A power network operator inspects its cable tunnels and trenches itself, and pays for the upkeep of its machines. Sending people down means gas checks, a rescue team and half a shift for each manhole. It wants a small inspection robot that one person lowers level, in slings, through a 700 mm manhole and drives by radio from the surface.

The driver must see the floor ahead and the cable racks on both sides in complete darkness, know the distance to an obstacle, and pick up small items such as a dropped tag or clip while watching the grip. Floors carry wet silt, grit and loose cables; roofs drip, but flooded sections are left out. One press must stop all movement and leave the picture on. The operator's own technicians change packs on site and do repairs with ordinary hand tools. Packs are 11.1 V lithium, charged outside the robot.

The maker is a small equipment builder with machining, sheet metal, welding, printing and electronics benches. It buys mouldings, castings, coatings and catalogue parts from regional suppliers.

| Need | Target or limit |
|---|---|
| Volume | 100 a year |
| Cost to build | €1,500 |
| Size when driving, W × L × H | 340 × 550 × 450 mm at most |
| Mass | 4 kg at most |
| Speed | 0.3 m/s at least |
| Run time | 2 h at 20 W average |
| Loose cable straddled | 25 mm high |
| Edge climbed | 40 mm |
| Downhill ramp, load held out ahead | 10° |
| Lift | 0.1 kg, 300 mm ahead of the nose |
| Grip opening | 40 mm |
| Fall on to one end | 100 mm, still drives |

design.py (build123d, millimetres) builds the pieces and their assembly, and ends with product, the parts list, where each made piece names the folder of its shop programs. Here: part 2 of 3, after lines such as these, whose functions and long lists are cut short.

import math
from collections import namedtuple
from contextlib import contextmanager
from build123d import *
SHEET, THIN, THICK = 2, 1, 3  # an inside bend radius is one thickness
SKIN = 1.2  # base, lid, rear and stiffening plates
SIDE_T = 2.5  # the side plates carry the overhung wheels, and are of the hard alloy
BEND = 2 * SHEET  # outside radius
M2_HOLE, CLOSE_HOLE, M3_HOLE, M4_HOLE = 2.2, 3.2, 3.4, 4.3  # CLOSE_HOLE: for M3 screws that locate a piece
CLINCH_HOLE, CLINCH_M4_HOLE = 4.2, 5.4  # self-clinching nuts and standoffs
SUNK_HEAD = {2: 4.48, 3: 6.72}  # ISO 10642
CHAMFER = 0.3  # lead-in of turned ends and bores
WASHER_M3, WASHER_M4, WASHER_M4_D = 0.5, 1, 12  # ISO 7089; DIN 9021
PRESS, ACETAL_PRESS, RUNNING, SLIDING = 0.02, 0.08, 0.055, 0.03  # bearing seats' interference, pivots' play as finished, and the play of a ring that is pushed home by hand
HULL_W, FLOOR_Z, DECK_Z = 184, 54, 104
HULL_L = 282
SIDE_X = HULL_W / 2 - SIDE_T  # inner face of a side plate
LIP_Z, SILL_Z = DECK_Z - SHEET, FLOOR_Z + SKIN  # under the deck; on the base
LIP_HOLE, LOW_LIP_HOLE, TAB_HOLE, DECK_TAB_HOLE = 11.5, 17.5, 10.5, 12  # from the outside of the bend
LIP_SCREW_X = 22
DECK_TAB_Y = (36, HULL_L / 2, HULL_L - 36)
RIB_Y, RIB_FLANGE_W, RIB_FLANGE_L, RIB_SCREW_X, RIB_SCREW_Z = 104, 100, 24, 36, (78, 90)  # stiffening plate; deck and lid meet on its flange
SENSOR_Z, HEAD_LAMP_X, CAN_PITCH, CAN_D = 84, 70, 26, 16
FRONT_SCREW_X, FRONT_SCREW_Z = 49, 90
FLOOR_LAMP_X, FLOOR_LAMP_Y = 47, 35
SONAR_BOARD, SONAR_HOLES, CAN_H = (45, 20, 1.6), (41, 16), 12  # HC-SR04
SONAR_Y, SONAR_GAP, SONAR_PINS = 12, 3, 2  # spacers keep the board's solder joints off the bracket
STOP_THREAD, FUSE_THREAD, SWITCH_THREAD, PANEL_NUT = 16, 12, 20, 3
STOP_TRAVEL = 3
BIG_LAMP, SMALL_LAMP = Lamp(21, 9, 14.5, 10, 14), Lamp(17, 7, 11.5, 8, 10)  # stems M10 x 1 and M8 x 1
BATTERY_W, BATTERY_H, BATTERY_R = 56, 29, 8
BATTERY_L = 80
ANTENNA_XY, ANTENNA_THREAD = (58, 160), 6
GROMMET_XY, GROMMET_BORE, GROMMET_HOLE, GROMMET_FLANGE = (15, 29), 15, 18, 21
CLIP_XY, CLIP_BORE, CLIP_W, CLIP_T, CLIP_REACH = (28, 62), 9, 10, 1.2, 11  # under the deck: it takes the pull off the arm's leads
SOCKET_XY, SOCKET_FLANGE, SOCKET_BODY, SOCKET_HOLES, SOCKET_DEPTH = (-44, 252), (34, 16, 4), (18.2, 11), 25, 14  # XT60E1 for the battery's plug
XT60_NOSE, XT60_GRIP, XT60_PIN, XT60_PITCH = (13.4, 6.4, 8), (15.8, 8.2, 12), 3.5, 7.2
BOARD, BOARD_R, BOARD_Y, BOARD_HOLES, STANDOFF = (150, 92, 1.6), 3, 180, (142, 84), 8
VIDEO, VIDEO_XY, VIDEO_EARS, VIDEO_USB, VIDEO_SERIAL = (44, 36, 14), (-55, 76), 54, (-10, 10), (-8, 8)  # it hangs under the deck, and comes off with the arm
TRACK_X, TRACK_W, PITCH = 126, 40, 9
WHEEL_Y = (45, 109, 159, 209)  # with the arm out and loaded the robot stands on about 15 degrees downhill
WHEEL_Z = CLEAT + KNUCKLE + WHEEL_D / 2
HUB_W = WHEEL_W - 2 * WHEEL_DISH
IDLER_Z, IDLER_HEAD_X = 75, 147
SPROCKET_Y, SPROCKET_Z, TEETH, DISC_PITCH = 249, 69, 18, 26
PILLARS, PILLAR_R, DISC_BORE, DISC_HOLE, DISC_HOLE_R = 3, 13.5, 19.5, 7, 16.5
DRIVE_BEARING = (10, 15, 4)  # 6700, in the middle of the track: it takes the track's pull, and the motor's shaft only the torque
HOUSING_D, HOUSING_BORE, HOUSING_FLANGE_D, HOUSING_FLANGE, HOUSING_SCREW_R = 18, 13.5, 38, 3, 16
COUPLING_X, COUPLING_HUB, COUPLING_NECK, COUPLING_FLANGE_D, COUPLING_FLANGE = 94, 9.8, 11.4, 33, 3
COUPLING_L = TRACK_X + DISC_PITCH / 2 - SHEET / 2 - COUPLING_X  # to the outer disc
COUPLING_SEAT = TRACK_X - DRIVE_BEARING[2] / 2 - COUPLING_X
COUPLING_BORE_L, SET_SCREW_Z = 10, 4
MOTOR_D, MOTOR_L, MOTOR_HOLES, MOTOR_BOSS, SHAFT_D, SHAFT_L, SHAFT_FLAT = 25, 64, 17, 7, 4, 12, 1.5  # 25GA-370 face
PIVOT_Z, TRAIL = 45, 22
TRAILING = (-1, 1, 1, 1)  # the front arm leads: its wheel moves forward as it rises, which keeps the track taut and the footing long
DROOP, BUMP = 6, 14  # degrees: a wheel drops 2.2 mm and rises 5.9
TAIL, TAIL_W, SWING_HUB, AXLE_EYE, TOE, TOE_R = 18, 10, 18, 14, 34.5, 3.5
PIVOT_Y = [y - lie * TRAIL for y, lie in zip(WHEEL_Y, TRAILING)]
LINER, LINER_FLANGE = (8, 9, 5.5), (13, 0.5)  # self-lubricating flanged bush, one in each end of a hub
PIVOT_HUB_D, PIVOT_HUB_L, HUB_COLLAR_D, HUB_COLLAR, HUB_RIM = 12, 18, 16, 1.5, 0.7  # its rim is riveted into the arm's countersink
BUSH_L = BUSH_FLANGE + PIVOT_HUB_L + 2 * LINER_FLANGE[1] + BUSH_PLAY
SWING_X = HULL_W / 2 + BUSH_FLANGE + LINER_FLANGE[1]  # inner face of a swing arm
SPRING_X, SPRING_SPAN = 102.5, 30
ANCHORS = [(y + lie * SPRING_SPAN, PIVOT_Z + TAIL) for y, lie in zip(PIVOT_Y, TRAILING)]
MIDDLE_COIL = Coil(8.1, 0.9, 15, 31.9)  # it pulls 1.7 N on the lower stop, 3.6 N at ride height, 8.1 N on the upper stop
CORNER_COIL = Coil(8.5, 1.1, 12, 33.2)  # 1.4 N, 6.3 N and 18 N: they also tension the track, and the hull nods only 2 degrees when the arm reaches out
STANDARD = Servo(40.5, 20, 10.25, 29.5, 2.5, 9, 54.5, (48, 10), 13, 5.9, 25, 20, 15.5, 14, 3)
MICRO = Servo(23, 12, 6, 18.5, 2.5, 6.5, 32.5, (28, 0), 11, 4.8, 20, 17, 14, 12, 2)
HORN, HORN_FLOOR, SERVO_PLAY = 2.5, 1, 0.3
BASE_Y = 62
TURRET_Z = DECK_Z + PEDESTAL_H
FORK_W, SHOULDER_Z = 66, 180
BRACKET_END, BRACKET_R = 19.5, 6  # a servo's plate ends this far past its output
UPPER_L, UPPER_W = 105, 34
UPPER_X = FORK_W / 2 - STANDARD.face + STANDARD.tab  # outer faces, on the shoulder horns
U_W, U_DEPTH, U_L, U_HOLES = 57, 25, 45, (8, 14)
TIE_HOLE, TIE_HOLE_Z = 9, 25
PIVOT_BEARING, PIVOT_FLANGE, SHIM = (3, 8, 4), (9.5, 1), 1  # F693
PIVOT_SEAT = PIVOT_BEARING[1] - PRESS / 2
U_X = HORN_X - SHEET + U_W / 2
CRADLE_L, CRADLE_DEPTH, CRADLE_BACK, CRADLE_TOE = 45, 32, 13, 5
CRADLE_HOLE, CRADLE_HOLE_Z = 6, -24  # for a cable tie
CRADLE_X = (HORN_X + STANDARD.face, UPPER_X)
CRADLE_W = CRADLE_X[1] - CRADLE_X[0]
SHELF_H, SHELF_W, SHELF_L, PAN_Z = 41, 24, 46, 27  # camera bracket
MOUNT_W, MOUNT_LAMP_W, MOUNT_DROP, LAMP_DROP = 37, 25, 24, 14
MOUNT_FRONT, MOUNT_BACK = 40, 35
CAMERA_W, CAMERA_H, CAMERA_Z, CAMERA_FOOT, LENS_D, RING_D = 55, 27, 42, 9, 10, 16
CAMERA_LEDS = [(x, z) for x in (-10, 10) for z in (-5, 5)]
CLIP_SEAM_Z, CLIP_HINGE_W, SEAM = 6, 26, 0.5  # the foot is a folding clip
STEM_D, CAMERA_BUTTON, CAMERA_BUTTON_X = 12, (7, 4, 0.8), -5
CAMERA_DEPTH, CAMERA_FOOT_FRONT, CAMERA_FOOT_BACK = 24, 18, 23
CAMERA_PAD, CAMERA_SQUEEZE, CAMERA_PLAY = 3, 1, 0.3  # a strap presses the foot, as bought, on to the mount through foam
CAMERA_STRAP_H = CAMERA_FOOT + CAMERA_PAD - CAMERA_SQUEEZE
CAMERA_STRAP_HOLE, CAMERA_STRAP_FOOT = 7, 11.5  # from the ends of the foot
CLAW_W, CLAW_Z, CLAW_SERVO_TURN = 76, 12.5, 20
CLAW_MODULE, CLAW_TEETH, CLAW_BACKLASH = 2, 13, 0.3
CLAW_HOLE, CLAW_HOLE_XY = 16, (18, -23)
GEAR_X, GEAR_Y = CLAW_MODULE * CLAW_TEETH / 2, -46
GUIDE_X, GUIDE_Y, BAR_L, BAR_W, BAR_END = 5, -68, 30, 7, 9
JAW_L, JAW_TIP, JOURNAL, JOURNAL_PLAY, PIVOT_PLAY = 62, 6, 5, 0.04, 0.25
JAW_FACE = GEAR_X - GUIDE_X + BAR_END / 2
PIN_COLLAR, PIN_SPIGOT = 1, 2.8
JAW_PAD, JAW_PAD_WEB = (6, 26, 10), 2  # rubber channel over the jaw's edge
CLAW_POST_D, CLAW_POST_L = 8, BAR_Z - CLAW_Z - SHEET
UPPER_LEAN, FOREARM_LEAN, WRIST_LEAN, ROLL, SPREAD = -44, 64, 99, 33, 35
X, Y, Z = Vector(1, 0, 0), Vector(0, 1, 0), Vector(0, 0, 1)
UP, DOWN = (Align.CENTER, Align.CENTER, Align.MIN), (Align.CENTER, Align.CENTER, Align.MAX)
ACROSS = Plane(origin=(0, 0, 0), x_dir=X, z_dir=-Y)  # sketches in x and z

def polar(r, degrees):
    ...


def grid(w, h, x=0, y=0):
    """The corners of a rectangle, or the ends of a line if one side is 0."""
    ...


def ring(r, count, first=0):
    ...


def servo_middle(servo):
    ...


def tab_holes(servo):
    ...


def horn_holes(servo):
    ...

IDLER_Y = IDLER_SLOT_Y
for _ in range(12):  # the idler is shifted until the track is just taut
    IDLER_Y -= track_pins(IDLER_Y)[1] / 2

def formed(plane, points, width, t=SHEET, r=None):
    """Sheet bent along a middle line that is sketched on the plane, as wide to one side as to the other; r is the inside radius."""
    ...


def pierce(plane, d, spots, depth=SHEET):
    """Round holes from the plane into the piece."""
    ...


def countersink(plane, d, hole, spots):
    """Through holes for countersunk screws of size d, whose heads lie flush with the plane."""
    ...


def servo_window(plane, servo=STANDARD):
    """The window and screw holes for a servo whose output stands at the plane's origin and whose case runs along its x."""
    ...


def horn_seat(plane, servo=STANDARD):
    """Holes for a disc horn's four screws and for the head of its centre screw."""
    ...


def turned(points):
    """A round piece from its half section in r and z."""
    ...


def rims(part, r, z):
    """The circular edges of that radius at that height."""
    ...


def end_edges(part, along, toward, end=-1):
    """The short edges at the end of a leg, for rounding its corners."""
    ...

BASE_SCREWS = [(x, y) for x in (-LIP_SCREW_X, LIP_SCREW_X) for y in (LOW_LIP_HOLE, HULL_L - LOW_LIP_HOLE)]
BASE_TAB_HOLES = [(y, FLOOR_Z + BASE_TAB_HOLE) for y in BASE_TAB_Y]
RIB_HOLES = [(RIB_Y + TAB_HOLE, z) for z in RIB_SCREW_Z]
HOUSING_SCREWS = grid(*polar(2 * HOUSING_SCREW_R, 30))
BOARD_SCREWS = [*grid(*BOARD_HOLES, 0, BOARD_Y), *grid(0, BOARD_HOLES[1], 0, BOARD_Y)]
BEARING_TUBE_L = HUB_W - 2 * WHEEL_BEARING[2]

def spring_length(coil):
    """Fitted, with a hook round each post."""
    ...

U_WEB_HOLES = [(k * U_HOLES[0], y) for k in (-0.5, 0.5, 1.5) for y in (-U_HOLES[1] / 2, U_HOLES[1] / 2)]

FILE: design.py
def make_u_bracket():
    """One cheek goes on a horn, the other on a flanged bearing."""
    x, z = U_W / 2 - SHEET / 2, U_L - SHEET / 2
    with BuildPart() as bracket:
        formed(ACROSS, [(-x, 0), (-x, z), (x, z), (x, 0)], U_DEPTH)
        for side in (-U_W / 2, U_W / 2 - SHEET):
            with BuildSketch(Plane.YZ.offset(side)):
                Circle(U_DEPTH / 2)
            extrude(amount=SHEET)
        horn_seat(Plane.YZ.offset(-U_W / 2))
        pierce(Plane.YZ.offset(U_W / 2 - SHEET), PIVOT_SEAT, [(0, 0)])
        pierce(Plane.YZ.offset(-U_W / 2), TIE_HOLE, [(0, TIE_HOLE_Z)], U_W)  # for cable ties
        pierce(Plane.XY.offset(U_L - SHEET), CLINCH_HOLE, U_WEB_HOLES)
    return bracket.part


CRADLE_SCREWS = grid(*U_HOLES, U_X + U_HOLES[0])


def cradle_half(x, top, z, toe):
    """An angle whose leg stands at x and whose foot lies at z and ends at the toe."""
    formed(ACROSS, [(x, top), (x, z + SHEET / 2), (toe, z + SHEET / 2)], CRADLE_DEPTH)
    pierce(Plane.XY.offset(z), CLOSE_HOLE, CRADLE_SCREWS)


def make_servo_cradle():
    """A servo stands in the window of its leg."""
    with BuildPart() as cradle:
        cradle_half(CRADLE_X[0] + SHEET / 2, BRACKET_END, -CRADLE_L, CRADLE_SCREWS[-1][0] + CRADLE_TOE)
        fillet(end_edges(cradle, Axis.X, Axis.Z), BRACKET_R + 2)
        fillet(end_edges(cradle, Axis.Z, Axis.X), 3)
        servo_window(Plane((CRADLE_X[0], 0, 0), x_dir=-Z, z_dir=X))
    return cradle.part


def make_cradle_back():
    """Its foot lies on the cradle's; its leg takes a pivot screw, or is screwed to a U bracket."""
    back = Plane.YZ.offset(CRADLE_X[1] - SHEET)
    with BuildPart() as cradle:
        cradle_half(CRADLE_X[1] - SHEET / 2, CRADLE_BACK, SHEET - CRADLE_L, CRADLE_SCREWS[0][0] - CRADLE_TOE)
        fillet(end_edges(cradle, Axis.X, Axis.Z), BRACKET_R + 2)
        fillet(end_edges(cradle, Axis.Z, Axis.X, 0), 3)
        pierce(back, CLINCH_HOLE, [(0, 0)])
        pierce(back, CLOSE_HOLE, grid(*U_HOLES))
        pierce(back, CRADLE_HOLE, [(0, CRADLE_HOLE_Z)])
    return cradle.part


PAN_SEAT = Plane((0, SHELF_H, PAN_Z - U_L), x_dir=-Z, z_dir=Y)


def make_camera_bracket():
    """Clamped between the wrist's web and the roll servo's cradle; its shelf holds the micro servo."""
    with BuildPart() as bracket:
        formed(Plane.YZ, [(-U_DEPTH / 2, SHEET / 2), (SHELF_H - SHEET / 2, SHEET / 2), (SHELF_H - SHEET / 2, SHEET - SHELF_L)], SHELF_W)
        fillet(end_edges(bracket, Axis.Z, Axis.Y, 0) + end_edges(bracket, Axis.Y, Axis.Z, 0), 4)
        servo_window(PAN_SEAT.offset(-SHEET), MICRO)
        pierce(Plane.XY, CLOSE_HOLE, grid(*U_HOLES))
    return bracket.part


CAMERA_STRAP_SCREWS = [(0, -CAMERA_FOOT_FRONT - CAMERA_STRAP_HOLE), *grid((MOUNT_W + STEM_D) / 2, 0, 0, CAMERA_FOOT_BACK + CAMERA_STRAP_HOLE)]


def make_camera_mount():
    """Its origin is on the micro servo's horn, whose screws lie flush under the webcam; the lamp hangs in its front leg."""
    y = SHEET / 2 - MOUNT_FRONT
    with BuildPart() as mount:
        formed(Plane.YZ, [(0, SHEET / 2), (y, SHEET / 2), (y, SHEET - MOUNT_DROP)], MOUNT_LAMP_W)
        fillet(end_edges(mount, Axis.Y, Axis.Z, 0), 8)
        with BuildSketch():
            with Locations((0, (MOUNT_BACK - CAMERA_FOOT_FRONT) / 2)):
                RectangleRounded(MOUNT_W, MOUNT_BACK + CAMERA_FOOT_FRONT, 3)
        extrude(amount=SHEET)
        horn_seat(Plane.XY, MICRO)
        countersink(Plane.XY.offset(SHEET), MICRO.screw, M2_HOLE, horn_holes(MICRO))
        pierce(Plane.XY, CLINCH_HOLE, CAMERA_STRAP_SCREWS)
        pierce(ACROSS.offset(MOUNT_FRONT - SHEET), SMALL_LAMP.stem + 0.3, [(0, SHEET - LAMP_DROP)])
    return mount.part


def stem_slot(plane, width, depth):
    """Open to the rear, for the webcam's stem."""
    with BuildSketch(plane) as slot:
        SlotCenterPoint((0, MOUNT_BACK), (0, 0), width)
    extrude(slot.sketch, amount=depth, mode=Mode.SUBTRACT)


def make_camera_strap():
    """A hat over the webcam's foot, forked round its stem. Its origin is on the mount, on the stem's axis."""
    half, top = THIN / 2, CAMERA_STRAP_H + THIN / 2
    front, back = -CAMERA_FOOT_FRONT - CAMERA_PLAY - half, CAMERA_FOOT_BACK + CAMERA_PLAY + half
    with BuildPart() as strap:
        formed(Plane.YZ, [(-CAMERA_FOOT_FRONT - CAMERA_STRAP_FOOT, half), (front, half), (front, top), (0, top)], MOUNT_LAMP_W, THIN)
        formed(Plane.YZ, [(2 * THIN - CAMERA_FOOT_FRONT, top), (back, top), (back, half), (CAMERA_FOOT_BACK + CAMERA_STRAP_FOOT, half)], MOUNT_W, THIN)
        stem_slot(Plane.XY, STEM_D, CAMERA_STRAP_H + THIN)
        fillet([e for e in strap.edges().filter_by(Axis.Z) if abs(e.center().X) > MOUNT_W / 2 - 0.1 and e.center().Y < 0], 2)
        fillet(end_edges(strap, Axis.Z, Axis.Y, 0) + end_edges(strap, Axis.Z, Axis.Y), 3)
        pierce(Plane.XY, M3_HOLE, CAMERA_STRAP_SCREWS)
    return strap.part


def make_camera_pad():
    with BuildPart() as pad:
        with BuildSketch():
            with Locations((0, (CAMERA_FOOT_BACK - CAMERA_FOOT_FRONT) / 2)):
                RectangleRounded(MOUNT_W - 4, CAMERA_FOOT_BACK + CAMERA_FOOT_FRONT - 4, 2)
        extrude(amount=CAMERA_PAD)
        stem_slot(Plane.XY, STEM_D + 1, CAMERA_PAD)
    return pad.part


# ---- Claw: its origin is on the roll horn, and it points along -y
CLAW_SEAT = Plane((-GEAR_X, GEAR_Y, CLAW_Z), x_dir=polar(1, 90 + CLAW_SERVO_TURN), z_dir=Z)
CLAW_POSTS = [(GEAR_X, GEAR_Y), (-GUIDE_X, GUIDE_Y), (GUIDE_X, GUIDE_Y)]
JAW_PIN = (GEAR_X - GUIDE_X, GUIDE_Y - GEAR_Y)


def make_claw_plate():
    z, flange = CLAW_Z + SHEET / 2, STANDARD.horn + 4
    with BuildPart() as plate:
        with BuildSketch(Plane.XY.offset(CLAW_Z)) as outline:
            right = [(CLAW_W / 2, -BEND), (CLAW_W / 2, -24), (22, GUIDE_Y + 2), (11, GUIDE_Y - 7)]
            Polygon(*[(-x, y) for x, y in right], *reversed(right), align=None)
            fillet(outline.vertices(), 5)
        extrude(amount=SHEET)
        formed(Plane.YZ, [(-2 * BEND, z), (-SHEET / 2, z), (-SHEET / 2, 0)], flange)
        with BuildSketch(ACROSS):
            Circle(flange / 2)
            Rectangle(flange, flange, align=(Align.CENTER, Align.MIN), mode=Mode.SUBTRACT)
        extrude(amount=SHEET)
        horn_seat(ACROSS)
        servo_window(CLAW_SEAT)
        pierce(Plane.XY.offset(CLAW_Z), CLOSE_HOLE, CLAW_POSTS)
        pierce(Plane.XY.offset(CLAW_Z), CLAW_HOLE, [CLAW_HOLE_XY])
    return plate.part


def make_claw_post():
    with BuildPart() as post:
        Cylinder(CLAW_POST_D / 2, CLAW_POST_L, align=UP)
        Cylinder((JOURNAL - JOURNAL_PLAY) / 2, CLAW_POST_L + SHEET + PIVOT_PLAY, align=UP)
        Hole(1.5)  # M3
        chamfer(rims(post, CLAW_POST_D / 2, 0) + rims(post, (JOURNAL - JOURNAL_PLAY) / 2, CLAW_POST_L + SHEET + PIVOT_PLAY), CHAMFER)
    return post.part


def make_jaw_pin():
    """Its origin is on the jaw, to which it is clamped; a bar turns on the journal above its collar."""
    r, top = (JOURNAL - JOURNAL_PLAY) / 2, PIN_COLLAR + SHEET + PIVOT_PLAY
    with BuildPart() as pin:
        Cylinder(CLAW_POST_D / 2, PIN_COLLAR, align=UP)
        Cylinder(r, top, align=UP)
        Cylinder(r, PIN_SPIGOT, align=DOWN)
        Hole(CLOSE_HOLE / 2)
        chamfer(rims(pin, r, top) + rims(pin, r, -PIN_SPIGOT), 0.2)
    return pin.part


def bar_outline():
    """In a sketch: a bar along x with an eye at each end."""
    with Locations((BAR_L / 2, 0)):
        Rectangle(BAR_L, BAR_W)
    with Locations((0, 0), (BAR_L, 0)):
        Circle(BAR_END / 2)


def toothed_bar(first, count):
    """A bar with a sector of 20 degree involute teeth, the first at that angle."""
    base, root, tip = GEAR_X * math.cos(math.radians(20)), GEAR_X - 1.25 * CLAW_MODULE, GEAR_X + CLAW_MODULE
    involute = lambda r: math.degrees(math.sqrt(r * r - base * base) / base - math.acos(base / r))
    half = lambda r: math.degrees((math.pi * CLAW_MODULE - CLAW_BACKLASH) / 4 / GEAR_X) + involute(GEAR_X) - involute(r)
    with BuildSketch() as tooth:
        with BuildLine():
            for side in (-1, 1):
                ThreePointArc(*[polar(r, side * half(r)) for r in (base, GEAR_X + 0.3, tip)])
            Polyline(polar(base, -half(base)), (0, 0), polar(base, half(base)))
            Line(polar(tip, -half(tip)), polar(tip, half(tip)))
        make_face()
    with BuildSketch() as outline:
        bar_outline()
        Circle(root)
        with PolarLocations(0, count, first, count * 360 / CLAW_TEETH):
            add(tooth.sketch)
    extrude(outline.sketch, amount=SHEET)
    pierce(Plane.XY, JOURNAL, [(BAR_L, 0)])


def make_drive_bar():
    with BuildPart() as bar:
        toothed_bar(90 + SPREAD - 2 * 360 / CLAW_TEETH, 5)
        horn_seat(Plane.XY)
    return bar.part


def make_idle_bar():
    with BuildPart() as bar:
        toothed_bar(-90 - SPREAD - 2.5 * 360 / CLAW_TEETH, 6)
        pierce(Plane.XY, JOURNAL, [(0, 0)])
    return bar.part


def make_guide_bar():
    with BuildPart() as bar:
        with BuildSketch():
            bar_outline()
        extrude(amount=SHEET)
        pierce(Plane.XY, JOURNAL, [(0, 0), (BAR_L, 0)])
    return bar.part


def make_jaw():
    """Its origin is the pin of the toothed bar; the straight edge takes the pad."""
    x, y = JAW_PIN
    with BuildPart() as jaw:
        with BuildSketch() as outline:
            Polygon((x - BAR_END / 2, y), (JAW_FACE - JAW_TIP, -JAW_L), (JAW_FACE, -JAW_L), (JAW_FACE, y), align=None)
            fillet(outline.vertices().group_by(Axis.Y)[0], 1)
            SlotCenterPoint((x / 2, y / 2), JAW_PIN, BAR_END)
        extrude(amount=THICK)
        pierce(Plane.XY, JOURNAL, [(0, 0), JAW_PIN], THICK)
    return jaw.part


# ---- Bought units
def spline(servo, play=0):
    """In a sketch: the serrated output of a servo."""
    r = servo.spline / 2 + play
    Polygon(*[polar(r - 0.3 * (k % 2), k * 180 / servo.teeth) for k in range(2 * servo.teeth)], align=None)


def make_servo(servo=STANDARD):
    middle = servo_middle(servo)
    with BuildPart() as case:
        with BuildSketch(Plane.XY.offset(-servo.depth)):
            with Locations((middle, 0)):
                RectangleRounded(servo.length, servo.width, 1.5)
        extrude(amount=servo.depth + servo.top)
        chamfer(case.edges().group_by(Axis.Z)[-1], 0.8)
        fillet(case.edges().group_by(Axis.Z)[0], 0.8)
        with BuildSketch():
            with Locations((middle, 0)):
                RectangleRounded(servo.span, servo.width - 1, 1.5)
        extrude(amount=servo.tab)
        with BuildSketch(Plane.XY.offset(servo.top)):  # gear cover
            Circle(servo.boss / 2)
            with Locations((servo.boss / 2, 0)):
                SlotCenterToCenter(servo.boss / 2, servo.boss / 2)
        extrude(amount=1.5)
        for z in (4 - servo.depth, -3):  # seams of the case
            with BuildSketch(Plane.XY.offset(z)):
                with Locations((middle, 0)):
                    Rectangle(servo.length + 1, servo.width + 1)
                    RectangleRounded(servo.length - 0.5, servo.width - 0.5, 1.25, mode=Mode.SUBTRACT)
            extrude(amount=0.3, mode=Mode.SUBTRACT)
        pierce(Plane.XY, servo.screw + 0.6, tab_holes(servo), servo.tab)
        pierce(Plane.XY.offset(-servo.depth), servo.screw + 0.6, grid(servo.length - 6, servo.width - 6, middle), 1)  # case screws
        pierce(Plane.XY.offset(servo.top - 3), servo.spline + 0.1, [(0, 0)], 5)
    return case.part


def make_servo_output(servo=STANDARD):
    top = servo.face - HORN_FLOOR
    with BuildPart() as output:
        with Locations((0, 0, servo.top - 3)):
            Cylinder(servo.spline / 2, 4.5, align=UP)
        with BuildSketch(Plane.XY.offset(servo.top + 1.5)):
            spline(servo)
        extrude(amount=top - servo.top - 1.5)
        pierce(Plane.XY.offset(top - 6), servo.screw, [(0, 0)], 6)
    return output.part


def make_horn(servo=STANDARD):
    """Its origin is on the face that carries the bracket."""
    hub = servo.face - servo.top - 2
    with BuildPart() as horn:
        Cylinder(servo.horn / 2, HORN, align=DOWN)
        Cylinder(servo.spline / 2 + 1.5, hub, align=DOWN)
        with BuildSketch(Plane.XY.offset(-hub)):
            spline(servo, 0.01)
        extrude(amount=hub - HORN_FLOOR, mode=Mode.SUBTRACT)
        Hole(servo.screw / 2 + 0.1)
        pierce(Plane.XY.offset(-HORN), servo.screw, horn_holes(servo), HORN)
    return horn.part


def make_jaw_pad():
    """Its origin is in the middle of the groove's floor."""
    with BuildPart() as pad:
        with Locations((JAW_PAD_WEB, 0, 0)):
            Box(*JAW_PAD, align=(Align.MAX, Align.CENTER, Align.CENTER))
        fillet(pad.edges().filter_by(Axis.Y), 1)
        Box(*JAW_PAD[:2], THICK, align=(Align.MAX, Align.CENTER, Align.CENTER), mode=Mode.SUBTRACT)
    return pad.part


def make_gearmotor():
    r = MOTOR_D / 2
    with BuildPart() as motor:
        turned([(0, -4), (SHAFT_D / 2 + 0.02, -4), (SHAFT_D / 2 + 0.02, 2.5), (MOTOR_BOSS / 2, 2.5), (MOTOR_BOSS / 2, 0), (r, 0), (r, -21), (r - 0.3, -21),
                (r - 0.3, -52), (4, -52), (4, -54), (r - 0.5, -54), (r - 0.5, -55.6), (8, -55.6), (8, -MOTOR_L), (0, -MOTOR_L)])
        with Locations((0, 0, -MOTOR_L)):  # socket for motor and encoder
            Box(12, 4, 8, mode=Mode.SUBTRACT)
        pierce(Plane.XY.offset(-6), 3, grid(MOTOR_HOLES, 0), 6)
    return motor.part


def make_motor_shaft():
    with BuildPart() as shaft:
        with Locations((0, 0, SHAFT_L)):
            Cylinder(SHAFT_D / 2 - 0.01, SHAFT_L + 4, align=DOWN)
        with Locations((SHAFT_FLAT, 0, SHAFT_L)):
            Box(2, SHAFT_D, 8, align=(Align.MIN, Align.CENTER, Align.MAX), mode=Mode.SUBTRACT)
    return shaft.part


def make_lamp(lamp=BIG_LAMP):
    with BuildPart() as body:
        turned([(0, -lamp.length), (lamp.stem / 2, -lamp.length), (lamp.stem / 2, 0), (lamp.head / 2, 0), (lamp.head / 2, lamp.height - 4),
                (lamp.lens / 2 + 0.8, lamp.height), (lamp.lens / 2, lamp.height), (lamp.lens / 2, lamp.height - 2), (0, lamp.height - 2)])
    return body.part


def make_lamp_lens(lamp=BIG_LAMP):
    with BuildPart() as lens:
        with Locations((0, 0, lamp.height - 2)):
            Cylinder(lamp.lens / 2, 3, align=UP)
        fillet(lens.edges().sort_by(Axis.Z)[-1], 1.5)
    return lens.part


def make_rangefinder():
    with BuildPart() as board:
        Box(*SONAR_BOARD, align=UP)
        Box(SONAR_BOARD[0] - 14, 10, 1.6, align=DOWN)  # chips
        for x, _ in grid(CAN_PITCH, 0):  # the cans' solder joints
            with Locations(*grid(10, 0, x)):
                Cylinder(0.9, SONAR_PINS, align=DOWN)
        with Locations((0, -6.5, 0)):  # socket
            Box(12, 4, 7, align=DOWN)
        with Locations((0, 7, SONAR_BOARD[2])):  # crystal
            Box(10, 4, 3.5, align=UP)
        pierce(Plane.XY, M2_HOLE, grid(*SONAR_HOLES))
    return board.part


def make_transducer():
    r = CAN_D / 2
    with BuildPart() as can:
        turned([(0, 0), (r, 0), (r, CAN_H - 0.5), (r - 0.5, CAN_H), (r - 2, CAN_H), (r - 2, CAN_H - 3), (0, CAN_H - 3)])
        with Locations((0, 0, CAN_H - 3)):  # the radiating cone
            Cone(3, 1.5, 2, align=UP)
    return can.part


def make_webcam():
    """Foot, ball stem and barrel body; its origin is under the foot, on the stem's axis."""
    with BuildPart() as camera:
        for x, size in ((-1, 0.86), (-0.9, 0.96), (-0.5, 0.99), (0, 1), (0.5, 0.99), (0.9, 0.96), (1, 0.86)):
            with BuildSketch(Plane((x * CAMERA_W / 2, 0, CAMERA_Z), x_dir=Y, z_dir=X)):
                RectangleRounded(size * CAMERA_DEPTH, size * CAMERA_H, size * 8)
        loft()
        with BuildSketch():
            with Locations((0, (CAMERA_FOOT_BACK - CAMERA_FOOT_FRONT) / 2)):
                RectangleRounded(MOUNT_W, CAMERA_FOOT_BACK + CAMERA_FOOT_FRONT, 3)
        extrude(amount=CAMERA_FOOT)
        fillet([e for e in camera.edges() if abs(e.center().Z - CAMERA_FOOT) < 0.01], 1.5)
        with BuildSketch(Plane.XY.offset(CLIP_SEAM_Z)):  # the seam between the clip's leaves, and the gaps of their hinge
            with Locations((0, (CAMERA_FOOT_BACK - CAMERA_FOOT_FRONT) / 2)):
                Rectangle(MOUNT_W + 1, CAMERA_FOOT_BACK + CAMERA_FOOT_FRONT + 1)
                RectangleRounded(MOUNT_W - 2 * SEAM, CAMERA_FOOT_BACK + CAMERA_FOOT_FRONT - 2 * SEAM, 3 - SEAM, mode=Mode.SUBTRACT)
        extrude(amount=SEAM, mode=Mode.SUBTRACT)
        with Locations(*grid(CLIP_HINGE_W, 0, 0, -CAMERA_FOOT_FRONT)):
            Box(2 * SEAM, CLIP_SEAM_Z, CLIP_SEAM_Z, align=UP, mode=Mode.SUBTRACT)
        neck = CAMERA_Z - CAMERA_H / 2
        turned([(0, CAMERA_FOOT), (STEM_D / 2, CAMERA_FOOT), (5, CAMERA_FOOT + 4), (2.5, CAMERA_FOOT + 6), (2.5, neck - 6), (4, neck - 2), (4, neck + 2), (0, neck + 2)])
        with BuildSketch(Plane.XY.offset(CAMERA_Z)):  # the snapshot button
            with Locations((CAMERA_BUTTON_X, 0)):
                SlotOverall(*CAMERA_BUTTON[:2])
        extrude(amount=CAMERA_H / 2 + CAMERA_BUTTON[2])
        front = Plane((0, 2 - CAMERA_DEPTH / 2, CAMERA_Z), x_dir=X, z_dir=-Y)
        pierce(front, RING_D, [(0, 0)], 4)
        pierce(front, 3, CAMERA_LEDS, 4)
    return camera.part


def make_focus_ring():
    with BuildPart() as focus:
        turned([(LENS_D / 2, 0), (RING_D / 2, 0), (RING_D / 2, 4.5), (RING_D / 2 - 1, 6), (LENS_D / 2 + 0.5, 6), (LENS_D / 2, 5)])
    return focus.part


def make_camera_lens():
    with BuildPart() as lens:
        Cylinder(LENS_D / 2, 4.5, align=UP)
        fillet(lens.edges().sort_by(Axis.Z)[-1], 1.5)
    return lens.part


def make_camera_led():
    with BuildPart() as led:
        Cylinder(1.5, 2.8, align=UP)
        fillet(led.edges().sort_by(Axis.Z)[-1], 1.2)
    return led.part


def make_battery():
    with BuildPart() as pack:
        with BuildSketch(ACROSS):
            RectangleRounded(BATTERY_W, BATTERY_H, BATTERY_R, align=(Align.CENTER, Align.MIN))
        extrude(amount=BATTERY_L / 2, both=True)
        fillet([e for e in pack.edges() if abs(e.center().Y) > BATTERY_L / 2 - 0.1], 3)
    return pack.part


def make_antenna():
    r = ANTENNA_THREAD / 2
    with BuildPart() as antenna:
        turned([(0, -9), (r, -9), (r, 0), (10, 0), (10, 3), (5, 8), (3, 14), (2, 22), (0.8, 40), (0.8, 67), (0, 67)])
        with Locations((0, 0, 67.5)):  # a blunt tip
            Sphere(1.5)
    return antenna.part


def make_battery_socket():
    """Its origin is on the flange, under the lid."""
    with BuildPart() as socket:
        with BuildSketch():
            RectangleRounded(*SOCKET_FLANGE[:2], 4)
        extrude(amount=-SOCKET_FLANGE[2])
        with BuildSketch(Plane.XY.offset(SHEET)):
            RectangleRounded(*SOCKET_BODY, 2)
        extrude(amount=-12)
        with Locations((0, 0, SHEET)):
            Box(*(size + 0.2 for size in XT60_NOSE), align=DOWN, mode=Mode.SUBTRACT)
        with Locations(*[(x, 0, -SOCKET_DEPTH) for x, _ in grid(XT60_PITCH, 0)]):  # solder cups and pins
            Cylinder(XT60_PIN / 2, SOCKET_DEPTH + 1, align=UP)
        pierce(Plane.XY.offset(-SOCKET_FLANGE[2]), 3, grid(SOCKET_HOLES, 0), SOCKET_FLANGE[2])
    return socket.part


def make_battery_plug():
    with BuildPart() as plug:
        Box(*XT60_GRIP, align=UP)
        fillet(plug.edges().filter_by(Axis.Z), 1.5)
        Box(*XT60_NOSE, align=DOWN)
        pierce(Plane.XY.offset(-XT60_NOSE[2]), XT60_PIN, grid(XT60_PITCH, 0), XT60_NOSE[2])
    return plug.part


def make_cable_clip():
    """A P-clip. Its origin is on the screw's axis, under the deck."""
    r = CLIP_BORE / 2 + CLIP_T
    with BuildPart() as clip:
        with BuildSketch(ACROSS):
            with Locations((-CLIP_REACH, 0)):
                Rectangle(CLIP_REACH + CLIP_W / 2, 2 * CLIP_T, align=(Align.MIN, Align.MAX))
            with Locations((-CLIP_REACH, -r)):
                Circle(r)
                Circle(CLIP_BORE / 2, mode=Mode.SUBTRACT)
        extrude(amount=CLIP_W / 2, both=True)
        pierce(Plane.XY.offset(-2 * CLIP_T), M3_HOLE, [(0, 0)], 2 * CLIP_T)
    return clip.part


def make_grommet():
    bore, hole, flange = GROMMET_BORE / 2, GROMMET_HOLE / 2, GROMMET_FLANGE / 2
    with BuildPart() as rubber:
        turned([(bore, -2), (flange, -2), (flange, 0), (hole, 0), (hole, SHEET), (flange, SHEET), (flange, SHEET + 2), (bore, SHEET + 2)])
        fillet(rubber.edges().group_by(Axis.Z)[0] + rubber.edges().group_by(Axis.Z)[-1], 1)
    return rubber.part


def make_video_module():
    with BuildPart() as module:
        with BuildSketch():
            RectangleRounded(*VIDEO[:2], 3)
        extrude(amount=VIDEO[2])
        chamfer(module.edges().group_by(Axis.Z)[-1], 1)
        with BuildSketch():
            SlotCenterToCenter(VIDEO_EARS, 9)
        extrude(amount=SHEET)
        with Locations((VIDEO[0] / 2, *VIDEO_USB)):  # USB A socket
            Box(16, 12.5, 5, mode=Mode.SUBTRACT)
        with Locations((VIDEO_SERIAL[0], VIDEO[1] / 2, VIDEO_SERIAL[1])):  # socket for supply and serial line
            Box(12, 8, 5, mode=Mode.SUBTRACT)
        pierce(Plane.XY, M3_HOLE, grid(VIDEO_EARS, 0))
    return module.part


def make_stop_button():
    r = STOP_THREAD / 2
    with BuildPart() as body:
        turned([(0, -26), (r - 1, -26), (r - 1, -14), (r, -14), (r, 0), (r + 2, 0), (r + 2, 4), (4.05, 4), (4.05, -STOP_TRAVEL), (0, -STOP_TRAVEL)])
        with Locations(*[(x, 0, -26) for x in (-4, 4)]):
            Box(0.8, 4.8, 6, align=DOWN)
    return body.part


def make_stop_cap():
    with BuildPart() as cap:
        turned([(0, 0), (4, 0), (4, 8), (12, 8), (12, 16), (0, 16)])
        fillet(rims(cap, 12, 16), 4)
    return cap.part

def make_fuse_holder():
    r = FUSE_THREAD / 2
    with BuildPart() as holder:
        turned([(0, -22), (r - 1.5, -22), (r - 1.5, -10), (r, -10), (r, 0), (r + 1.5, 0), (r + 1.5, 2), (r, 2), (r, 9), (0, 9)])
        with Locations(*[(x, 0, -22) for x in (-2.5, 2.5)]):
            Box(0.8, 4.8, 5, align=DOWN)
    return holder.part


def make_main_switch():
    r = SWITCH_THREAD / 2
    with BuildPart() as switch:
        turned([(0, -14), (r - 1.5, -14), (r - 1.5, -8), (r, -8), (r, 0), (r + 1.5, 0), (r + 1.5, 2), (0, 2)])
        with Locations(*[(x, 0, -14) for x in (-3.5, 3.5)]):
            Box(0.8, 4.8, 6, align=DOWN)
        with BuildSketch(Plane.XZ):
            Polygon((-8, 2), (8, 2), (8, 5), (-8, 3), align=None)
        extrude(amount=5, both=True)
    return switch.part


# ---- Standard parts
def make_screw(kind, d, length):
    """Button head (ISO7380), cap (ISO4762) or pan head (ISO7045)."""
    head, height, key = {("ISO7380", 3): (5.7, 1.65, 2), ("ISO7380", 4): (7.6, 2.2, 2.5), ("ISO4762", 3): (5.5, 3, 2.5), ("ISO4762", 4): (7, 4, 3), ("ISO7045", 2): (4, 1.6, 1.2)}[kind, d]
    with BuildPart() as screw:
        Cylinder(head / 2, height, align=UP)
        fillet(screw.edges().sort_by(Axis.Z)[-1], {"ISO7380": 0.8, "ISO4762": 0.1, "ISO7045": 0.5}[kind] * height)
        Cylinder(d / 2, length, align=DOWN)
        with BuildSketch(Plane.XY.offset(height)):
            RegularPolygon(key / 2, 6, major_radius=False)
        extrude(amount=-0.6 * height, mode=Mode.SUBTRACT)
    return screw.part


def make_sunk_screw(d, length):
    """ISO 10642; its origin is on the head's top."""
    r = SUNK_HEAD[d] / 2
    with BuildPart() as screw:
        turned([(0, 0), (r, 0), (d / 2, d / 2 - r), (d / 2, -length), (0, -length)])
        with BuildSketch():
            RegularPolygon(d / 3, 6, major_radius=False)
        extrude(amount=-d / 3, mode=Mode.SUBTRACT)
    return screw.part


def make_set_screw():
    with BuildPart() as screw:
        Cylinder(1.5, 4, align=DOWN)
        chamfer(screw.edges().sort_by(Axis.Z)[0], 0.35)
        with BuildSketch():
            RegularPolygon(0.75, 6, major_radius=False)
        extrude(amount=-1.5, mode=Mode.SUBTRACT)
    return screw.part


def make_nut(d, flats, height, collar=0):
    with BuildPart() as nut:
        with BuildSketch():
            RegularPolygon(flats / 2, 6, major_radius=False)
        extrude(amount=height)
        if collar:
            Cylinder(0.47 * flats, collar, align=UP)
        Hole(d / 2)
    return nut.part


def make_washer(bore, outside, thickness):
    with BuildPart() as washer:
        Cylinder(outside / 2, thickness, align=UP)
        Hole(bore / 2)
    return washer.part


def make_liner():
    """Its origin is under the flange."""
    (bore, outside, length), (flange_d, flange) = LINER, LINER_FLANGE
    with BuildPart() as liner:
        Cylinder(flange_d / 2, flange, align=UP)
        Cylinder((outside + PRESS) / 2, length - flange, align=DOWN)
        Hole(bore / 2)
    return liner.part


def make_clinch_nut(d, hole, outside, height):
    with BuildPart() as nut:
        turned([(d / 2, -0.9), (hole / 2, -0.9), (hole / 2, 0), (outside / 2, 0), (outside / 2, height), (d / 2, height)])
    return nut.part


def make_outer_ring(sizes, inner, flange=None):
    """With its balls and recessed shields."""
    bore, outside, width = sizes
    land, r = outside / 2 - (outside - bore) / 7, inner / 2 + 0.05
    with BuildPart() as race:
        turned([(land, 0), (outside / 2, 0), (outside / 2, width), (land, width), (land, width - 0.3), (r, width - 0.3), (r, 0.3), (land, 0.3)])
        chamfer(rims(race, outside / 2, 0), 0.15)
        if flange:
            turned([(land, width - flange[1]), (flange[0] / 2, width - flange[1]), (flange[0] / 2, width), (land, width)])
    return race.part


def make_inner_ring(sizes, inner):
    return make_washer(sizes[0], inner, sizes[2])


# ---- Where every copy stands, in the order of assembly
# Each screw that has no lock nut goes in with removable threadlocker, which the joins leave out
PLACES, BODIES, JOINS, ORDER = {}, {"hull": []}, [], [[]]
JOINTS, DRIVES, COUPLES, STOPS, SPRINGS, BENDS = [], [], [], [], [], []


def at(point, up=Z, across=None):
    return Location(Plane(point, x_dir=across, z_dir=up))


def spot(frame, point=(0, 0, 0)):
    return [round(v, 3) for v in (frame * Pos(point)).position]


def way(frame, direction=Z):
    return [round(v, 5) for v in (frame * Pos(Vector(direction).normalized())).position - frame.position]


def place(piece, body, frame):
    """Notes a copy, and gives its name."""
    PLACES.setdefault(piece, []).append(frame)
    BODIES.setdefault(body, []).append(name := f"{piece}-{len(PLACES[piece])}")
    return name


def step(names, source, travel=20):
    ORDER[-1].append({"put": names, "from": list(source), "travel": travel})
    return names


def put(piece, body, frame, spots=((0, 0),), source=Z, travel=20, press=None):
    """Copies at spots of a frame, which come in from a direction of that frame."""
    names = [place(piece, body, frame * Pos(*xy)) for xy in spots]
    JOINS.extend([name, press, "press"] for name in names if press)
    return step(names, way(frame, source), travel)[-1]


@contextmanager
def aside(name, source, travel):
    """What is put inside is built apart, and comes in as one."""
    ORDER.append([])
    yield
    steps = ORDER.pop()
    ORDER[-1].append({"group": name, "steps": steps})
    step(["@" + name], source, travel)


def hinge(name, on, frame, axis=X, **more):
    JOINTS.append({"name": name, "type": "hinge", "on": on, "moves": name, "at": spot(frame), "axis": way(frame, axis), **more})


def under(z):
    """A frame that looks down from that height, with x and y kept for symmetric patterns."""
    return at((0, 0, z), -Z, X)


def flipped(spots):
    return [(x, -y) for x, y in spots]


def fit_bearing(piece, frame, outer_body, inner_body, seat):
    names = [place(f"{piece} outer ring", outer_body, frame), place(f"{piece} inner ring", inner_body, frame)]
    JOINS.append([names[0], seat, "press"])
    return step(names, way(frame), 12)


def fit_servo(frame, body, output_body, case="Servo", behind=False):
    """A servo with its screws and horn; behind: it comes from behind its plate, which lies on top of the tabs."""
    servo, horn, screw = (MICRO, "Micro horn", "Screw M2x5") if case == "Micro servo" else (STANDARD, "Horn", "Screw M3x8")
    unit = step([place(case, body, frame), place(f"{case} output", output_body, frame)], way(frame, -Z if behind else Z), 35)
    heads = frame * (under(0) if behind else Pos(Z=servo.tab))
    if servo is STANDARD:
        put("Servo nut bar", body, heads * Pos(Z=-servo.tab - SHEET - THICK), grid(servo.holes[0], 0, servo_middle(servo)), Y, 30)
    put(screw, body, heads, tab_holes(servo), travel=10)
    put(horn, output_body, frame * Pos(Z=servo.face), travel=6)
    return unit


def screw_to_horn(frame, body, servo=STANDARD):
    """The horn's centre screw, and four screws through the bracket on it."""
    centre, screw = ("Screw M3x5", "Screw M3x5") if servo is STANDARD else ("Screw M2x5", "Sunk screw M2x5")
    put(centre, body, frame * Pos(Z=servo.face), travel=8)
    put(screw, body, frame * Pos(Z=servo.face + SHEET), horn_holes(servo), travel=8)


def drive(joint, unit, rated, peak, speed):
    DRIVES.append({"joint": joint, "by": unit, "rated": rated, "peak": peak, "speed": speed, "brake": False})


def fit_lamp(frame, body, size="Lamp", nut="Lamp nut", t=SHEET):
    step([place(size, body, frame), place(f"{size} lens", body, frame)], way(frame), 16)
    put(nut, body, frame * under(-t), travel=13)


def fit_wheel(name, body, side, y, z):
    """A wheel with two bearings and the tube between their inner rings."""
    frame = at((side * TRACK_X, y, z), side * X, Y)
    with aside(name, -side * X, 60):
        wheel = put("Wheel", name, frame)
        fit_bearing("Wheel bearing", frame * Rot(X=180) * Pos(Z=BEARING_TUBE_L / 2), name, body, wheel)
        put("Bearing tube", body, frame * Pos(Z=-BEARING_TUBE_L / 2))
        fit_bearing("Wheel bearing", frame * Pos(Z=BEARING_TUBE_L / 2), name, body, wheel)
    hinge(name, body, Pos(side * TRACK_X, y, z))
    return wheel


def wall(x, side):
    """A frame at that distance to one side, looking to the right for a positive side: its spots are y and side * z."""
    return at((x, 0, 0), side * X, Y)


def sided(spots, side):
    return [(y, side * z) for y, z in spots]


SIDES = (("left", -1), ("right", 1))
SERVO_STALL, LIGHT_STALL, MICRO_STALL = 2.45, 0.98, 0.2  # N m at 6 V: 25, 10 and 2 kg cm; half of it is taken as rated

# The tub: base, side plates and stiffening plate
base_plate = put("Base plate", "hull", Pos(Z=FLOOR_Z))
put("Standoff", "hull", Pos(Z=FLOOR_Z), BOARD_SCREWS, -Z, press=base_plate)
MOTOR_FACE = {side: at((side * SIDE_X, SPROCKET_Y, SPROCKET_Z), side * X, Y) for _, side in SIDES}
side_plate, buffers = {}, {side: [] for _, side in SIDES}
for hand, side in SIDES:
    put("Clinch nut", "hull", wall(side * (SIDE_X - SKIN), -side), sided(BASE_TAB_HOLES, -side), press=base_plate)
    with aside(f"{hand} side", side * X, 30):
        side_plate[side] = put(f"{hand.title()} side plate", "hull", Pos(X=side * SIDE_X))
        put("Clinch nut", "hull", under(LIP_Z - SIDE_T), [(side * (HULL_W / 2 - DECK_TAB_HOLE), -y) for y in DECK_TAB_Y], press=side_plate[side])
        put("Clinch nut", "hull", MOTOR_FACE[side] * under(0), HOUSING_SCREWS, press=side_plate[side])
        anchors = [put("Spring anchor", "hull", wall(side * HULL_W / 2, side), [xy]) for xy in sided(ANCHORS, side)]
        put("Screw M3x8", "hull", wall(side * SIDE_X, -side), sided(ANCHORS, -side))
        for anchor, xy in zip(anchors, sided(ANCHORS, side)):
            buffers[side].append(put("Buffer", "hull", wall(side * HULL_W / 2, side), [xy], press=anchor))
    put("Screw M3x6", "hull", wall(side * HULL_W / 2, side), sided(BASE_TAB_HOLES, side))
with aside("stiffening plate", Z, 50):
    rib = put("Stiffening plate", "hull", Pos(Y=RIB_Y))
    put("Clinch nut", "hull", under(LIP_Z - SKIN), grid(2 * RIB_SCREW_X, 0, 0, -RIB_Y - TAB_HOLE), press=rib)
    for _, side in SIDES:
        put("Clinch nut", "hull", wall(side * (SIDE_X - SKIN), -side), sided(RIB_HOLES, -side), press=rib)
for _, side in SIDES:
    put("Screw M3x6", "hull", wall(side * HULL_W / 2, side), sided(RIB_HOLES, side))

# Drive and running gear of each side
for hand, side in SIDES:
    sprocket, axis = f"{hand} sprocket", MOTOR_FACE[side]
    motor = step([place("Gearmotor", "hull", axis), place("Motor shaft", sprocket, axis)], -side * X, 14)
    put("Sunk screw M3x8", "hull", axis * Pos(Z=SIDE_T), grid(MOTOR_HOLES, 0))
    put("Drive housing", "hull", axis * Pos(Z=SIDE_T))
    put("Screw M3x8", "hull", axis * Pos(Z=SIDE_T + HOUSING_FLANGE), HOUSING_SCREWS)
    hub = axis * Pos(Z=COUPLING_X - SIDE_X)
    outer = hub * Pos(Z=COUPLING_L)
    with aside(sprocket, side * X, 50):
        coupling = put("Coupling", sprocket, hub)
        seat = hub * Pos(Z=COUPLING_SEAT + DRIVE_BEARING[2]) * Rot(X=180)
        rings = step([place("Drive bearing outer ring", "hull", seat), place("Drive bearing inner ring", sprocket, seat)], -side * X, 40)
        JOINS.append([rings[1], coupling, "press"])
        put("Sprocket pillar", sprocket, outer * under(-COUPLING_FLANGE), ring(PILLAR_R, PILLARS))
        outer_disc = put("Sprocket disc", sprocket, outer)
        put("Screw M3x10", sprocket, outer * Pos(Z=SHEET), ring(PILLAR_R, PILLARS))
        disc = put("Sprocket disc", sprocket, outer * Pos(Z=-DISC_PITCH), source=-Z, travel=25)
        put("Screw M3x8", sprocket, outer * under(-DISC_PITCH), ring(PILLAR_R, PILLARS))
    put("Set screw", sprocket, hub * at((SHAFT_FLAT + 4, 0, SET_SCREW_Z), X), travel=10)
    put("Set screw", sprocket, hub * at((0, SHAFT_D / 2 + 3.99, SET_SCREW_Z), Y), travel=10)
    hinge(sprocket, "hull", Pos(side * TRACK_X, SPROCKET_Y, SPROCKET_Z))
    drive(sprocket, motor, 0.45, 1.1, 830)  # at 11.1 V: 139 rpm and 164 mm a turn, 0.38 m/s
    wheels = {}
    for k, (pivot_y, wheel_y, lie) in enumerate(zip(PIVOT_Y, WHEEL_Y, TRAILING), 1):
        arm, pivot, tail, axle = f"{hand} swing arm {k}", (pivot_y, PIVOT_Z), (pivot_y, PIVOT_Z + TAIL), (wheel_y, WHEEL_Z)
        outside, inside = wall(side * (SWING_X + THICK), side), wall(side * SWING_X, -side)
        root = at((side * SWING_X, *pivot), side * X, Y)
        put("Pivot bush", "hull", wall(side * HULL_W / 2, side), sided([pivot], side))
        with aside(arm, side * X, 30):
            crank = put("Swing arm", arm, at((side * (SWING_X + THICK / 2) - lie * THICK / 2, *pivot), lie * X, lie * Y))
            pivot_hub = put("Pivot hub", arm, root)
            JOINS.append([pivot_hub, crank, "stake"])
            for end in (under(0), Pos(Z=PIVOT_HUB_L)):
                put("Pivot liner", arm, root * end, press=pivot_hub)
            put("Spring post", arm, outside, sided([tail], side))
            stop_pin = put("Cap screw M3x8", arm, inside, sided([tail], -side))
        put("Washer M4", "hull", wall(side * (HULL_W / 2 + BUSH_L), side), sided([pivot], side))
        put("Screw M4x35", "hull", wall(side * (HULL_W / 2 + BUSH_L + WASHER_M4), side), sided([pivot], side), travel=40)  # its end stands out under the hull
        put("Washer M4", "hull", wall(side * SIDE_X, -side), sided([pivot], -side))
        put("Lock nut M4", "hull", wall(side * (SIDE_X - WASHER_M4), -side), sided([pivot], -side))
        with aside(f"{hand} axle {k}", side * X, 20):  # wheel and spacer are strung on the screw, which leads them into the arm
            put("Axle screw", arm, wall(side * (TRACK_X + HUB_W / 2), side), sided([axle], side))
            wheels[f"{hand} wheel {k}"] = fit_wheel(f"{hand} wheel {k}", arm, side, *axle)
            put("Axle spacer", arm, outside, sided([axle], side), -Z, 40)
        put("Lock nut M4", arm, inside, sided([axle], -side))
        piece, coil = ("Corner spring", CORNER_COIL) if k in (1, len(WHEEL_Y)) else ("Middle spring", MIDDLE_COIL)
        ends = [[side * SPRING_X, pivot_y + lie * (SPRING_SPAN + end * spring_length(coil)) / 2, PIVOT_Z + TAIL] for end in (-1, 1)]
        spring = put(piece, "hull", at(ends[0], lie * Y, Z), source=side * lie * Y)
        SPRINGS.append({"copy": spring, "from": [arm, ends[0]], "to": ["hull", ends[1]]})
        hinge(arm, "hull", root * Pos(Z=PIVOT_HUB_L / 2), side * lie * Z, range=[-DROOP, BUMP])
        BENDS.append([buffers[side][k - 1], crank])
        STOPS += [{"joint": arm, "at": angle, "between": [stop_pin, side_plate[side]]} for angle in (-DROOP, BUMP)]
    idler = [(IDLER_Y, IDLER_Z)]
    with aside(f"{hand} idler nut", -side * X, 20):
        nut_plate = put("Idler nut plate", "hull", at((side * (SIDE_X - THICK / 2) - THICK / 2, *idler[0]), X, Y))
        put("Clinch nut M4", "hull", wall(side * (SIDE_X - THICK), -side), sided(idler, -side), press=nut_plate)
    with aside(f"{hand} idler axle", side * X, 20):
        put("Idler screw", "hull", wall(side * IDLER_HEAD_X, side), sided(idler, side))
        put("Idler sleeve", "hull", wall(side * (TRACK_X + HUB_W / 2), side), sided(idler, side), -Z, 70)
        wheels[f"{hand} idler"] = fit_wheel(f"{hand} idler", "hull", side, *idler[0])
        put("Idler spacer", "hull", wall(side * HULL_W / 2, side), sided(idler, side), -Z, 40)
    track = place("Track", "hull", Pos(X=side * TRACK_X))
    ORDER[-1].append({"put": [track], "in_place": "wound"})  # it is laid round open, and closed with its last pin
    COUPLES += [{"follows": name, "drive": sprocket, "between": [wheel, outer_disc if "idler" in name else disc], "belt": track} for name, wheel in wheels.items()]

# Floor lamps, control board, and the end plates
BOARD_Z = FLOOR_Z + STANDOFF
for _, side in SIDES:
    fit_lamp(at((side * FLOOR_LAMP_X, FLOOR_LAMP_Y, FLOOR_Z), -Z, X), "hull", t=SKIN)
put("Control board", "hull", Pos(0, BOARD_Y, BOARD_Z), travel=30)
put("Screw M3x6", "hull", Pos(Z=BOARD_Z + BOARD[2]), BOARD_SCREWS)
REAR = Pos(Y=HULL_L) * Rot(Z=180)


def fit_end_plate(piece, frame, t):
    plate = put(piece, "hull", frame)
    put("Clinch nut", "hull", frame * under(LIP_Z - t), grid(2 * FRONT_SCREW_X, 0, 0, -LIP_HOLE), travel=5, press=plate)
    put("Clinch nut", "hull", frame * Pos(Z=SILL_Z + t), grid(2 * LIP_SCREW_X, 0, 0, LOW_LIP_HOLE), travel=5, press=plate)


SONAR = at((0, SONAR_Y, SENSOR_Z), -Y, X)
with aside("front plate", -Y, 40):
    fit_end_plate("Front plate", Pos(), SHEET)
    for _, side in SIDES:
        fit_lamp(at((side * HEAD_LAMP_X, 0, SENSOR_Z), -Y, X), "hull")
    with aside("rangefinder", Y, 30):
        bracket = put("Rangefinder bracket", "hull", Pos(0, SHEET, SENSOR_Z))
        put("Clinch nut", "hull", at((0, 2 * SHEET, FRONT_SCREW_Z), Y, X), grid(2 * FRONT_SCREW_X, 0), press=bracket)
        put("Board spacer", "hull", SONAR * Pos(Z=-SONAR_GAP), grid(*SONAR_HOLES))
        cans = [place("Transducer", "hull", SONAR * Pos(*xy, SONAR_BOARD[2])) for xy in grid(CAN_PITCH, 0)]
        step([place("Rangefinder", "hull", SONAR), *cans], -Y)
        put("Screw M2x8", "hull", SONAR * Pos(Z=SONAR_BOARD[2]), grid(*SONAR_HOLES))
    put("Washer M3", "hull", at((0, 0, FRONT_SCREW_Z), -Y, X), grid(2 * FRONT_SCREW_X, 0))
    put("Screw M3x8", "hull", at((0, -WASHER_M3, FRONT_SCREW_Z), -Y, X), grid(2 * FRONT_SCREW_X, 0))
with aside("rear plate", Y, 40):
    fit_end_plate("Rear plate", REAR, SKIN)
put("Screw M3x6", "hull", under(FLOOR_Z), flipped(BASE_SCREWS))

# The arm's frames
BASE, TURRET = Pos(0, BASE_Y, DECK_Z), Pos(0, BASE_Y, TURRET_Z)
BASE_SERVO = TURRET * at((0, 0, STANDARD.face), -Z, Y)  # head down: it turns with the turret, about its own horn
UPPER = Pos(0, BASE_Y, SHOULDER_Z) * Rot(X=UPPER_LEAN)
FOREARM = UPPER * Pos(Z=UPPER_L) * Rot(X=FOREARM_LEAN - UPPER_LEAN)
CRADLE = FOREARM * Pos(Z=U_L + CRADLE_L)
WRIST = CRADLE * Rot(X=WRIST_LEAN - FOREARM_LEAN)
WRIST_WEB = WRIST * Pos(U_X, 0, U_L)
ROLL_CRADLE = WRIST_WEB * at((0, 0, SHEET + CRADLE_X[1]), Y, -Z)
IN_CRADLE = at((CRADLE_X[0], 0, 0), -X, -Z)
SHOULDER = {side: at((side * (FORK_W / 2 + STANDARD.tab), BASE_Y, SHOULDER_Z), -side * X, -Z) for _, side in SIDES}
ELBOW_SERVO, WRIST_SERVO, ROLL_SERVO = UPPER * Pos(Z=UPPER_L) * IN_CRADLE, CRADLE * IN_CRADLE, ROLL_CRADLE * IN_CRADLE
PAN_SERVO = WRIST_WEB * Location(PAN_SEAT)
HEAD = WRIST_WEB * at((0, SHELF_H + MICRO.face, PAN_Z - U_L), Y, X)
CLAW = WRIST_WEB * Pos(Z=SHEET + CRADLE_W + STANDARD.face) * Rot(Z=-ROLL) * Rot(X=-90)
CLAW_SERVO = CLAW * Location(CLAW_SEAT) * Pos(Z=-STANDARD.tab)
CAMERA_LAMP = HEAD * at((0, -MOUNT_FRONT, SHEET - LAMP_DROP), -Y, X)
LENS = HEAD * at((0, 2 - CAMERA_DEPTH / 2, SHEET + CAMERA_Z), -Y, X)
VIDEO_SEAT = Pos(*VIDEO_XY) * under(LIP_Z)


def horn_frame(servo_frame, link):
    """The servo's frame, turned with its horn to lie along the link."""
    return at(spot(servo_frame), way(servo_frame), way(link))


def turn_horn(frame, case="Servo"):
    """Turns the output and horn that were fitted last to the holes of their bracket."""
    PLACES[f"{case} output"][-1], PLACES["Horn"][-1] = frame, frame * Pos(Z=STANDARD.face)
    return frame


def fit_u_bracket(frame, horn, body, on, holes):
    """Slid over the servo, screwed to its horn, and carried on the other side by a flanged bearing."""
    pivot = frame * wall(UPPER_X, 1)
    with aside(f"{body} bracket", way(frame), 40):
        bracket = put("U bracket", body, frame * Pos(X=U_X))
        put("Clinch nut", body, frame * Pos(X=U_X) * under(U_L - SHEET), holes, press=bracket)
        fit_bearing("Pivot bearing", pivot * Pos(Z=SHIM), body, on, bracket)
    screw_to_horn(horn, body)
    put("Shim", on, pivot, source=X)
    put("Cap screw M3x10", on, pivot * Pos(Z=SHIM + PIVOT_BEARING[2]))
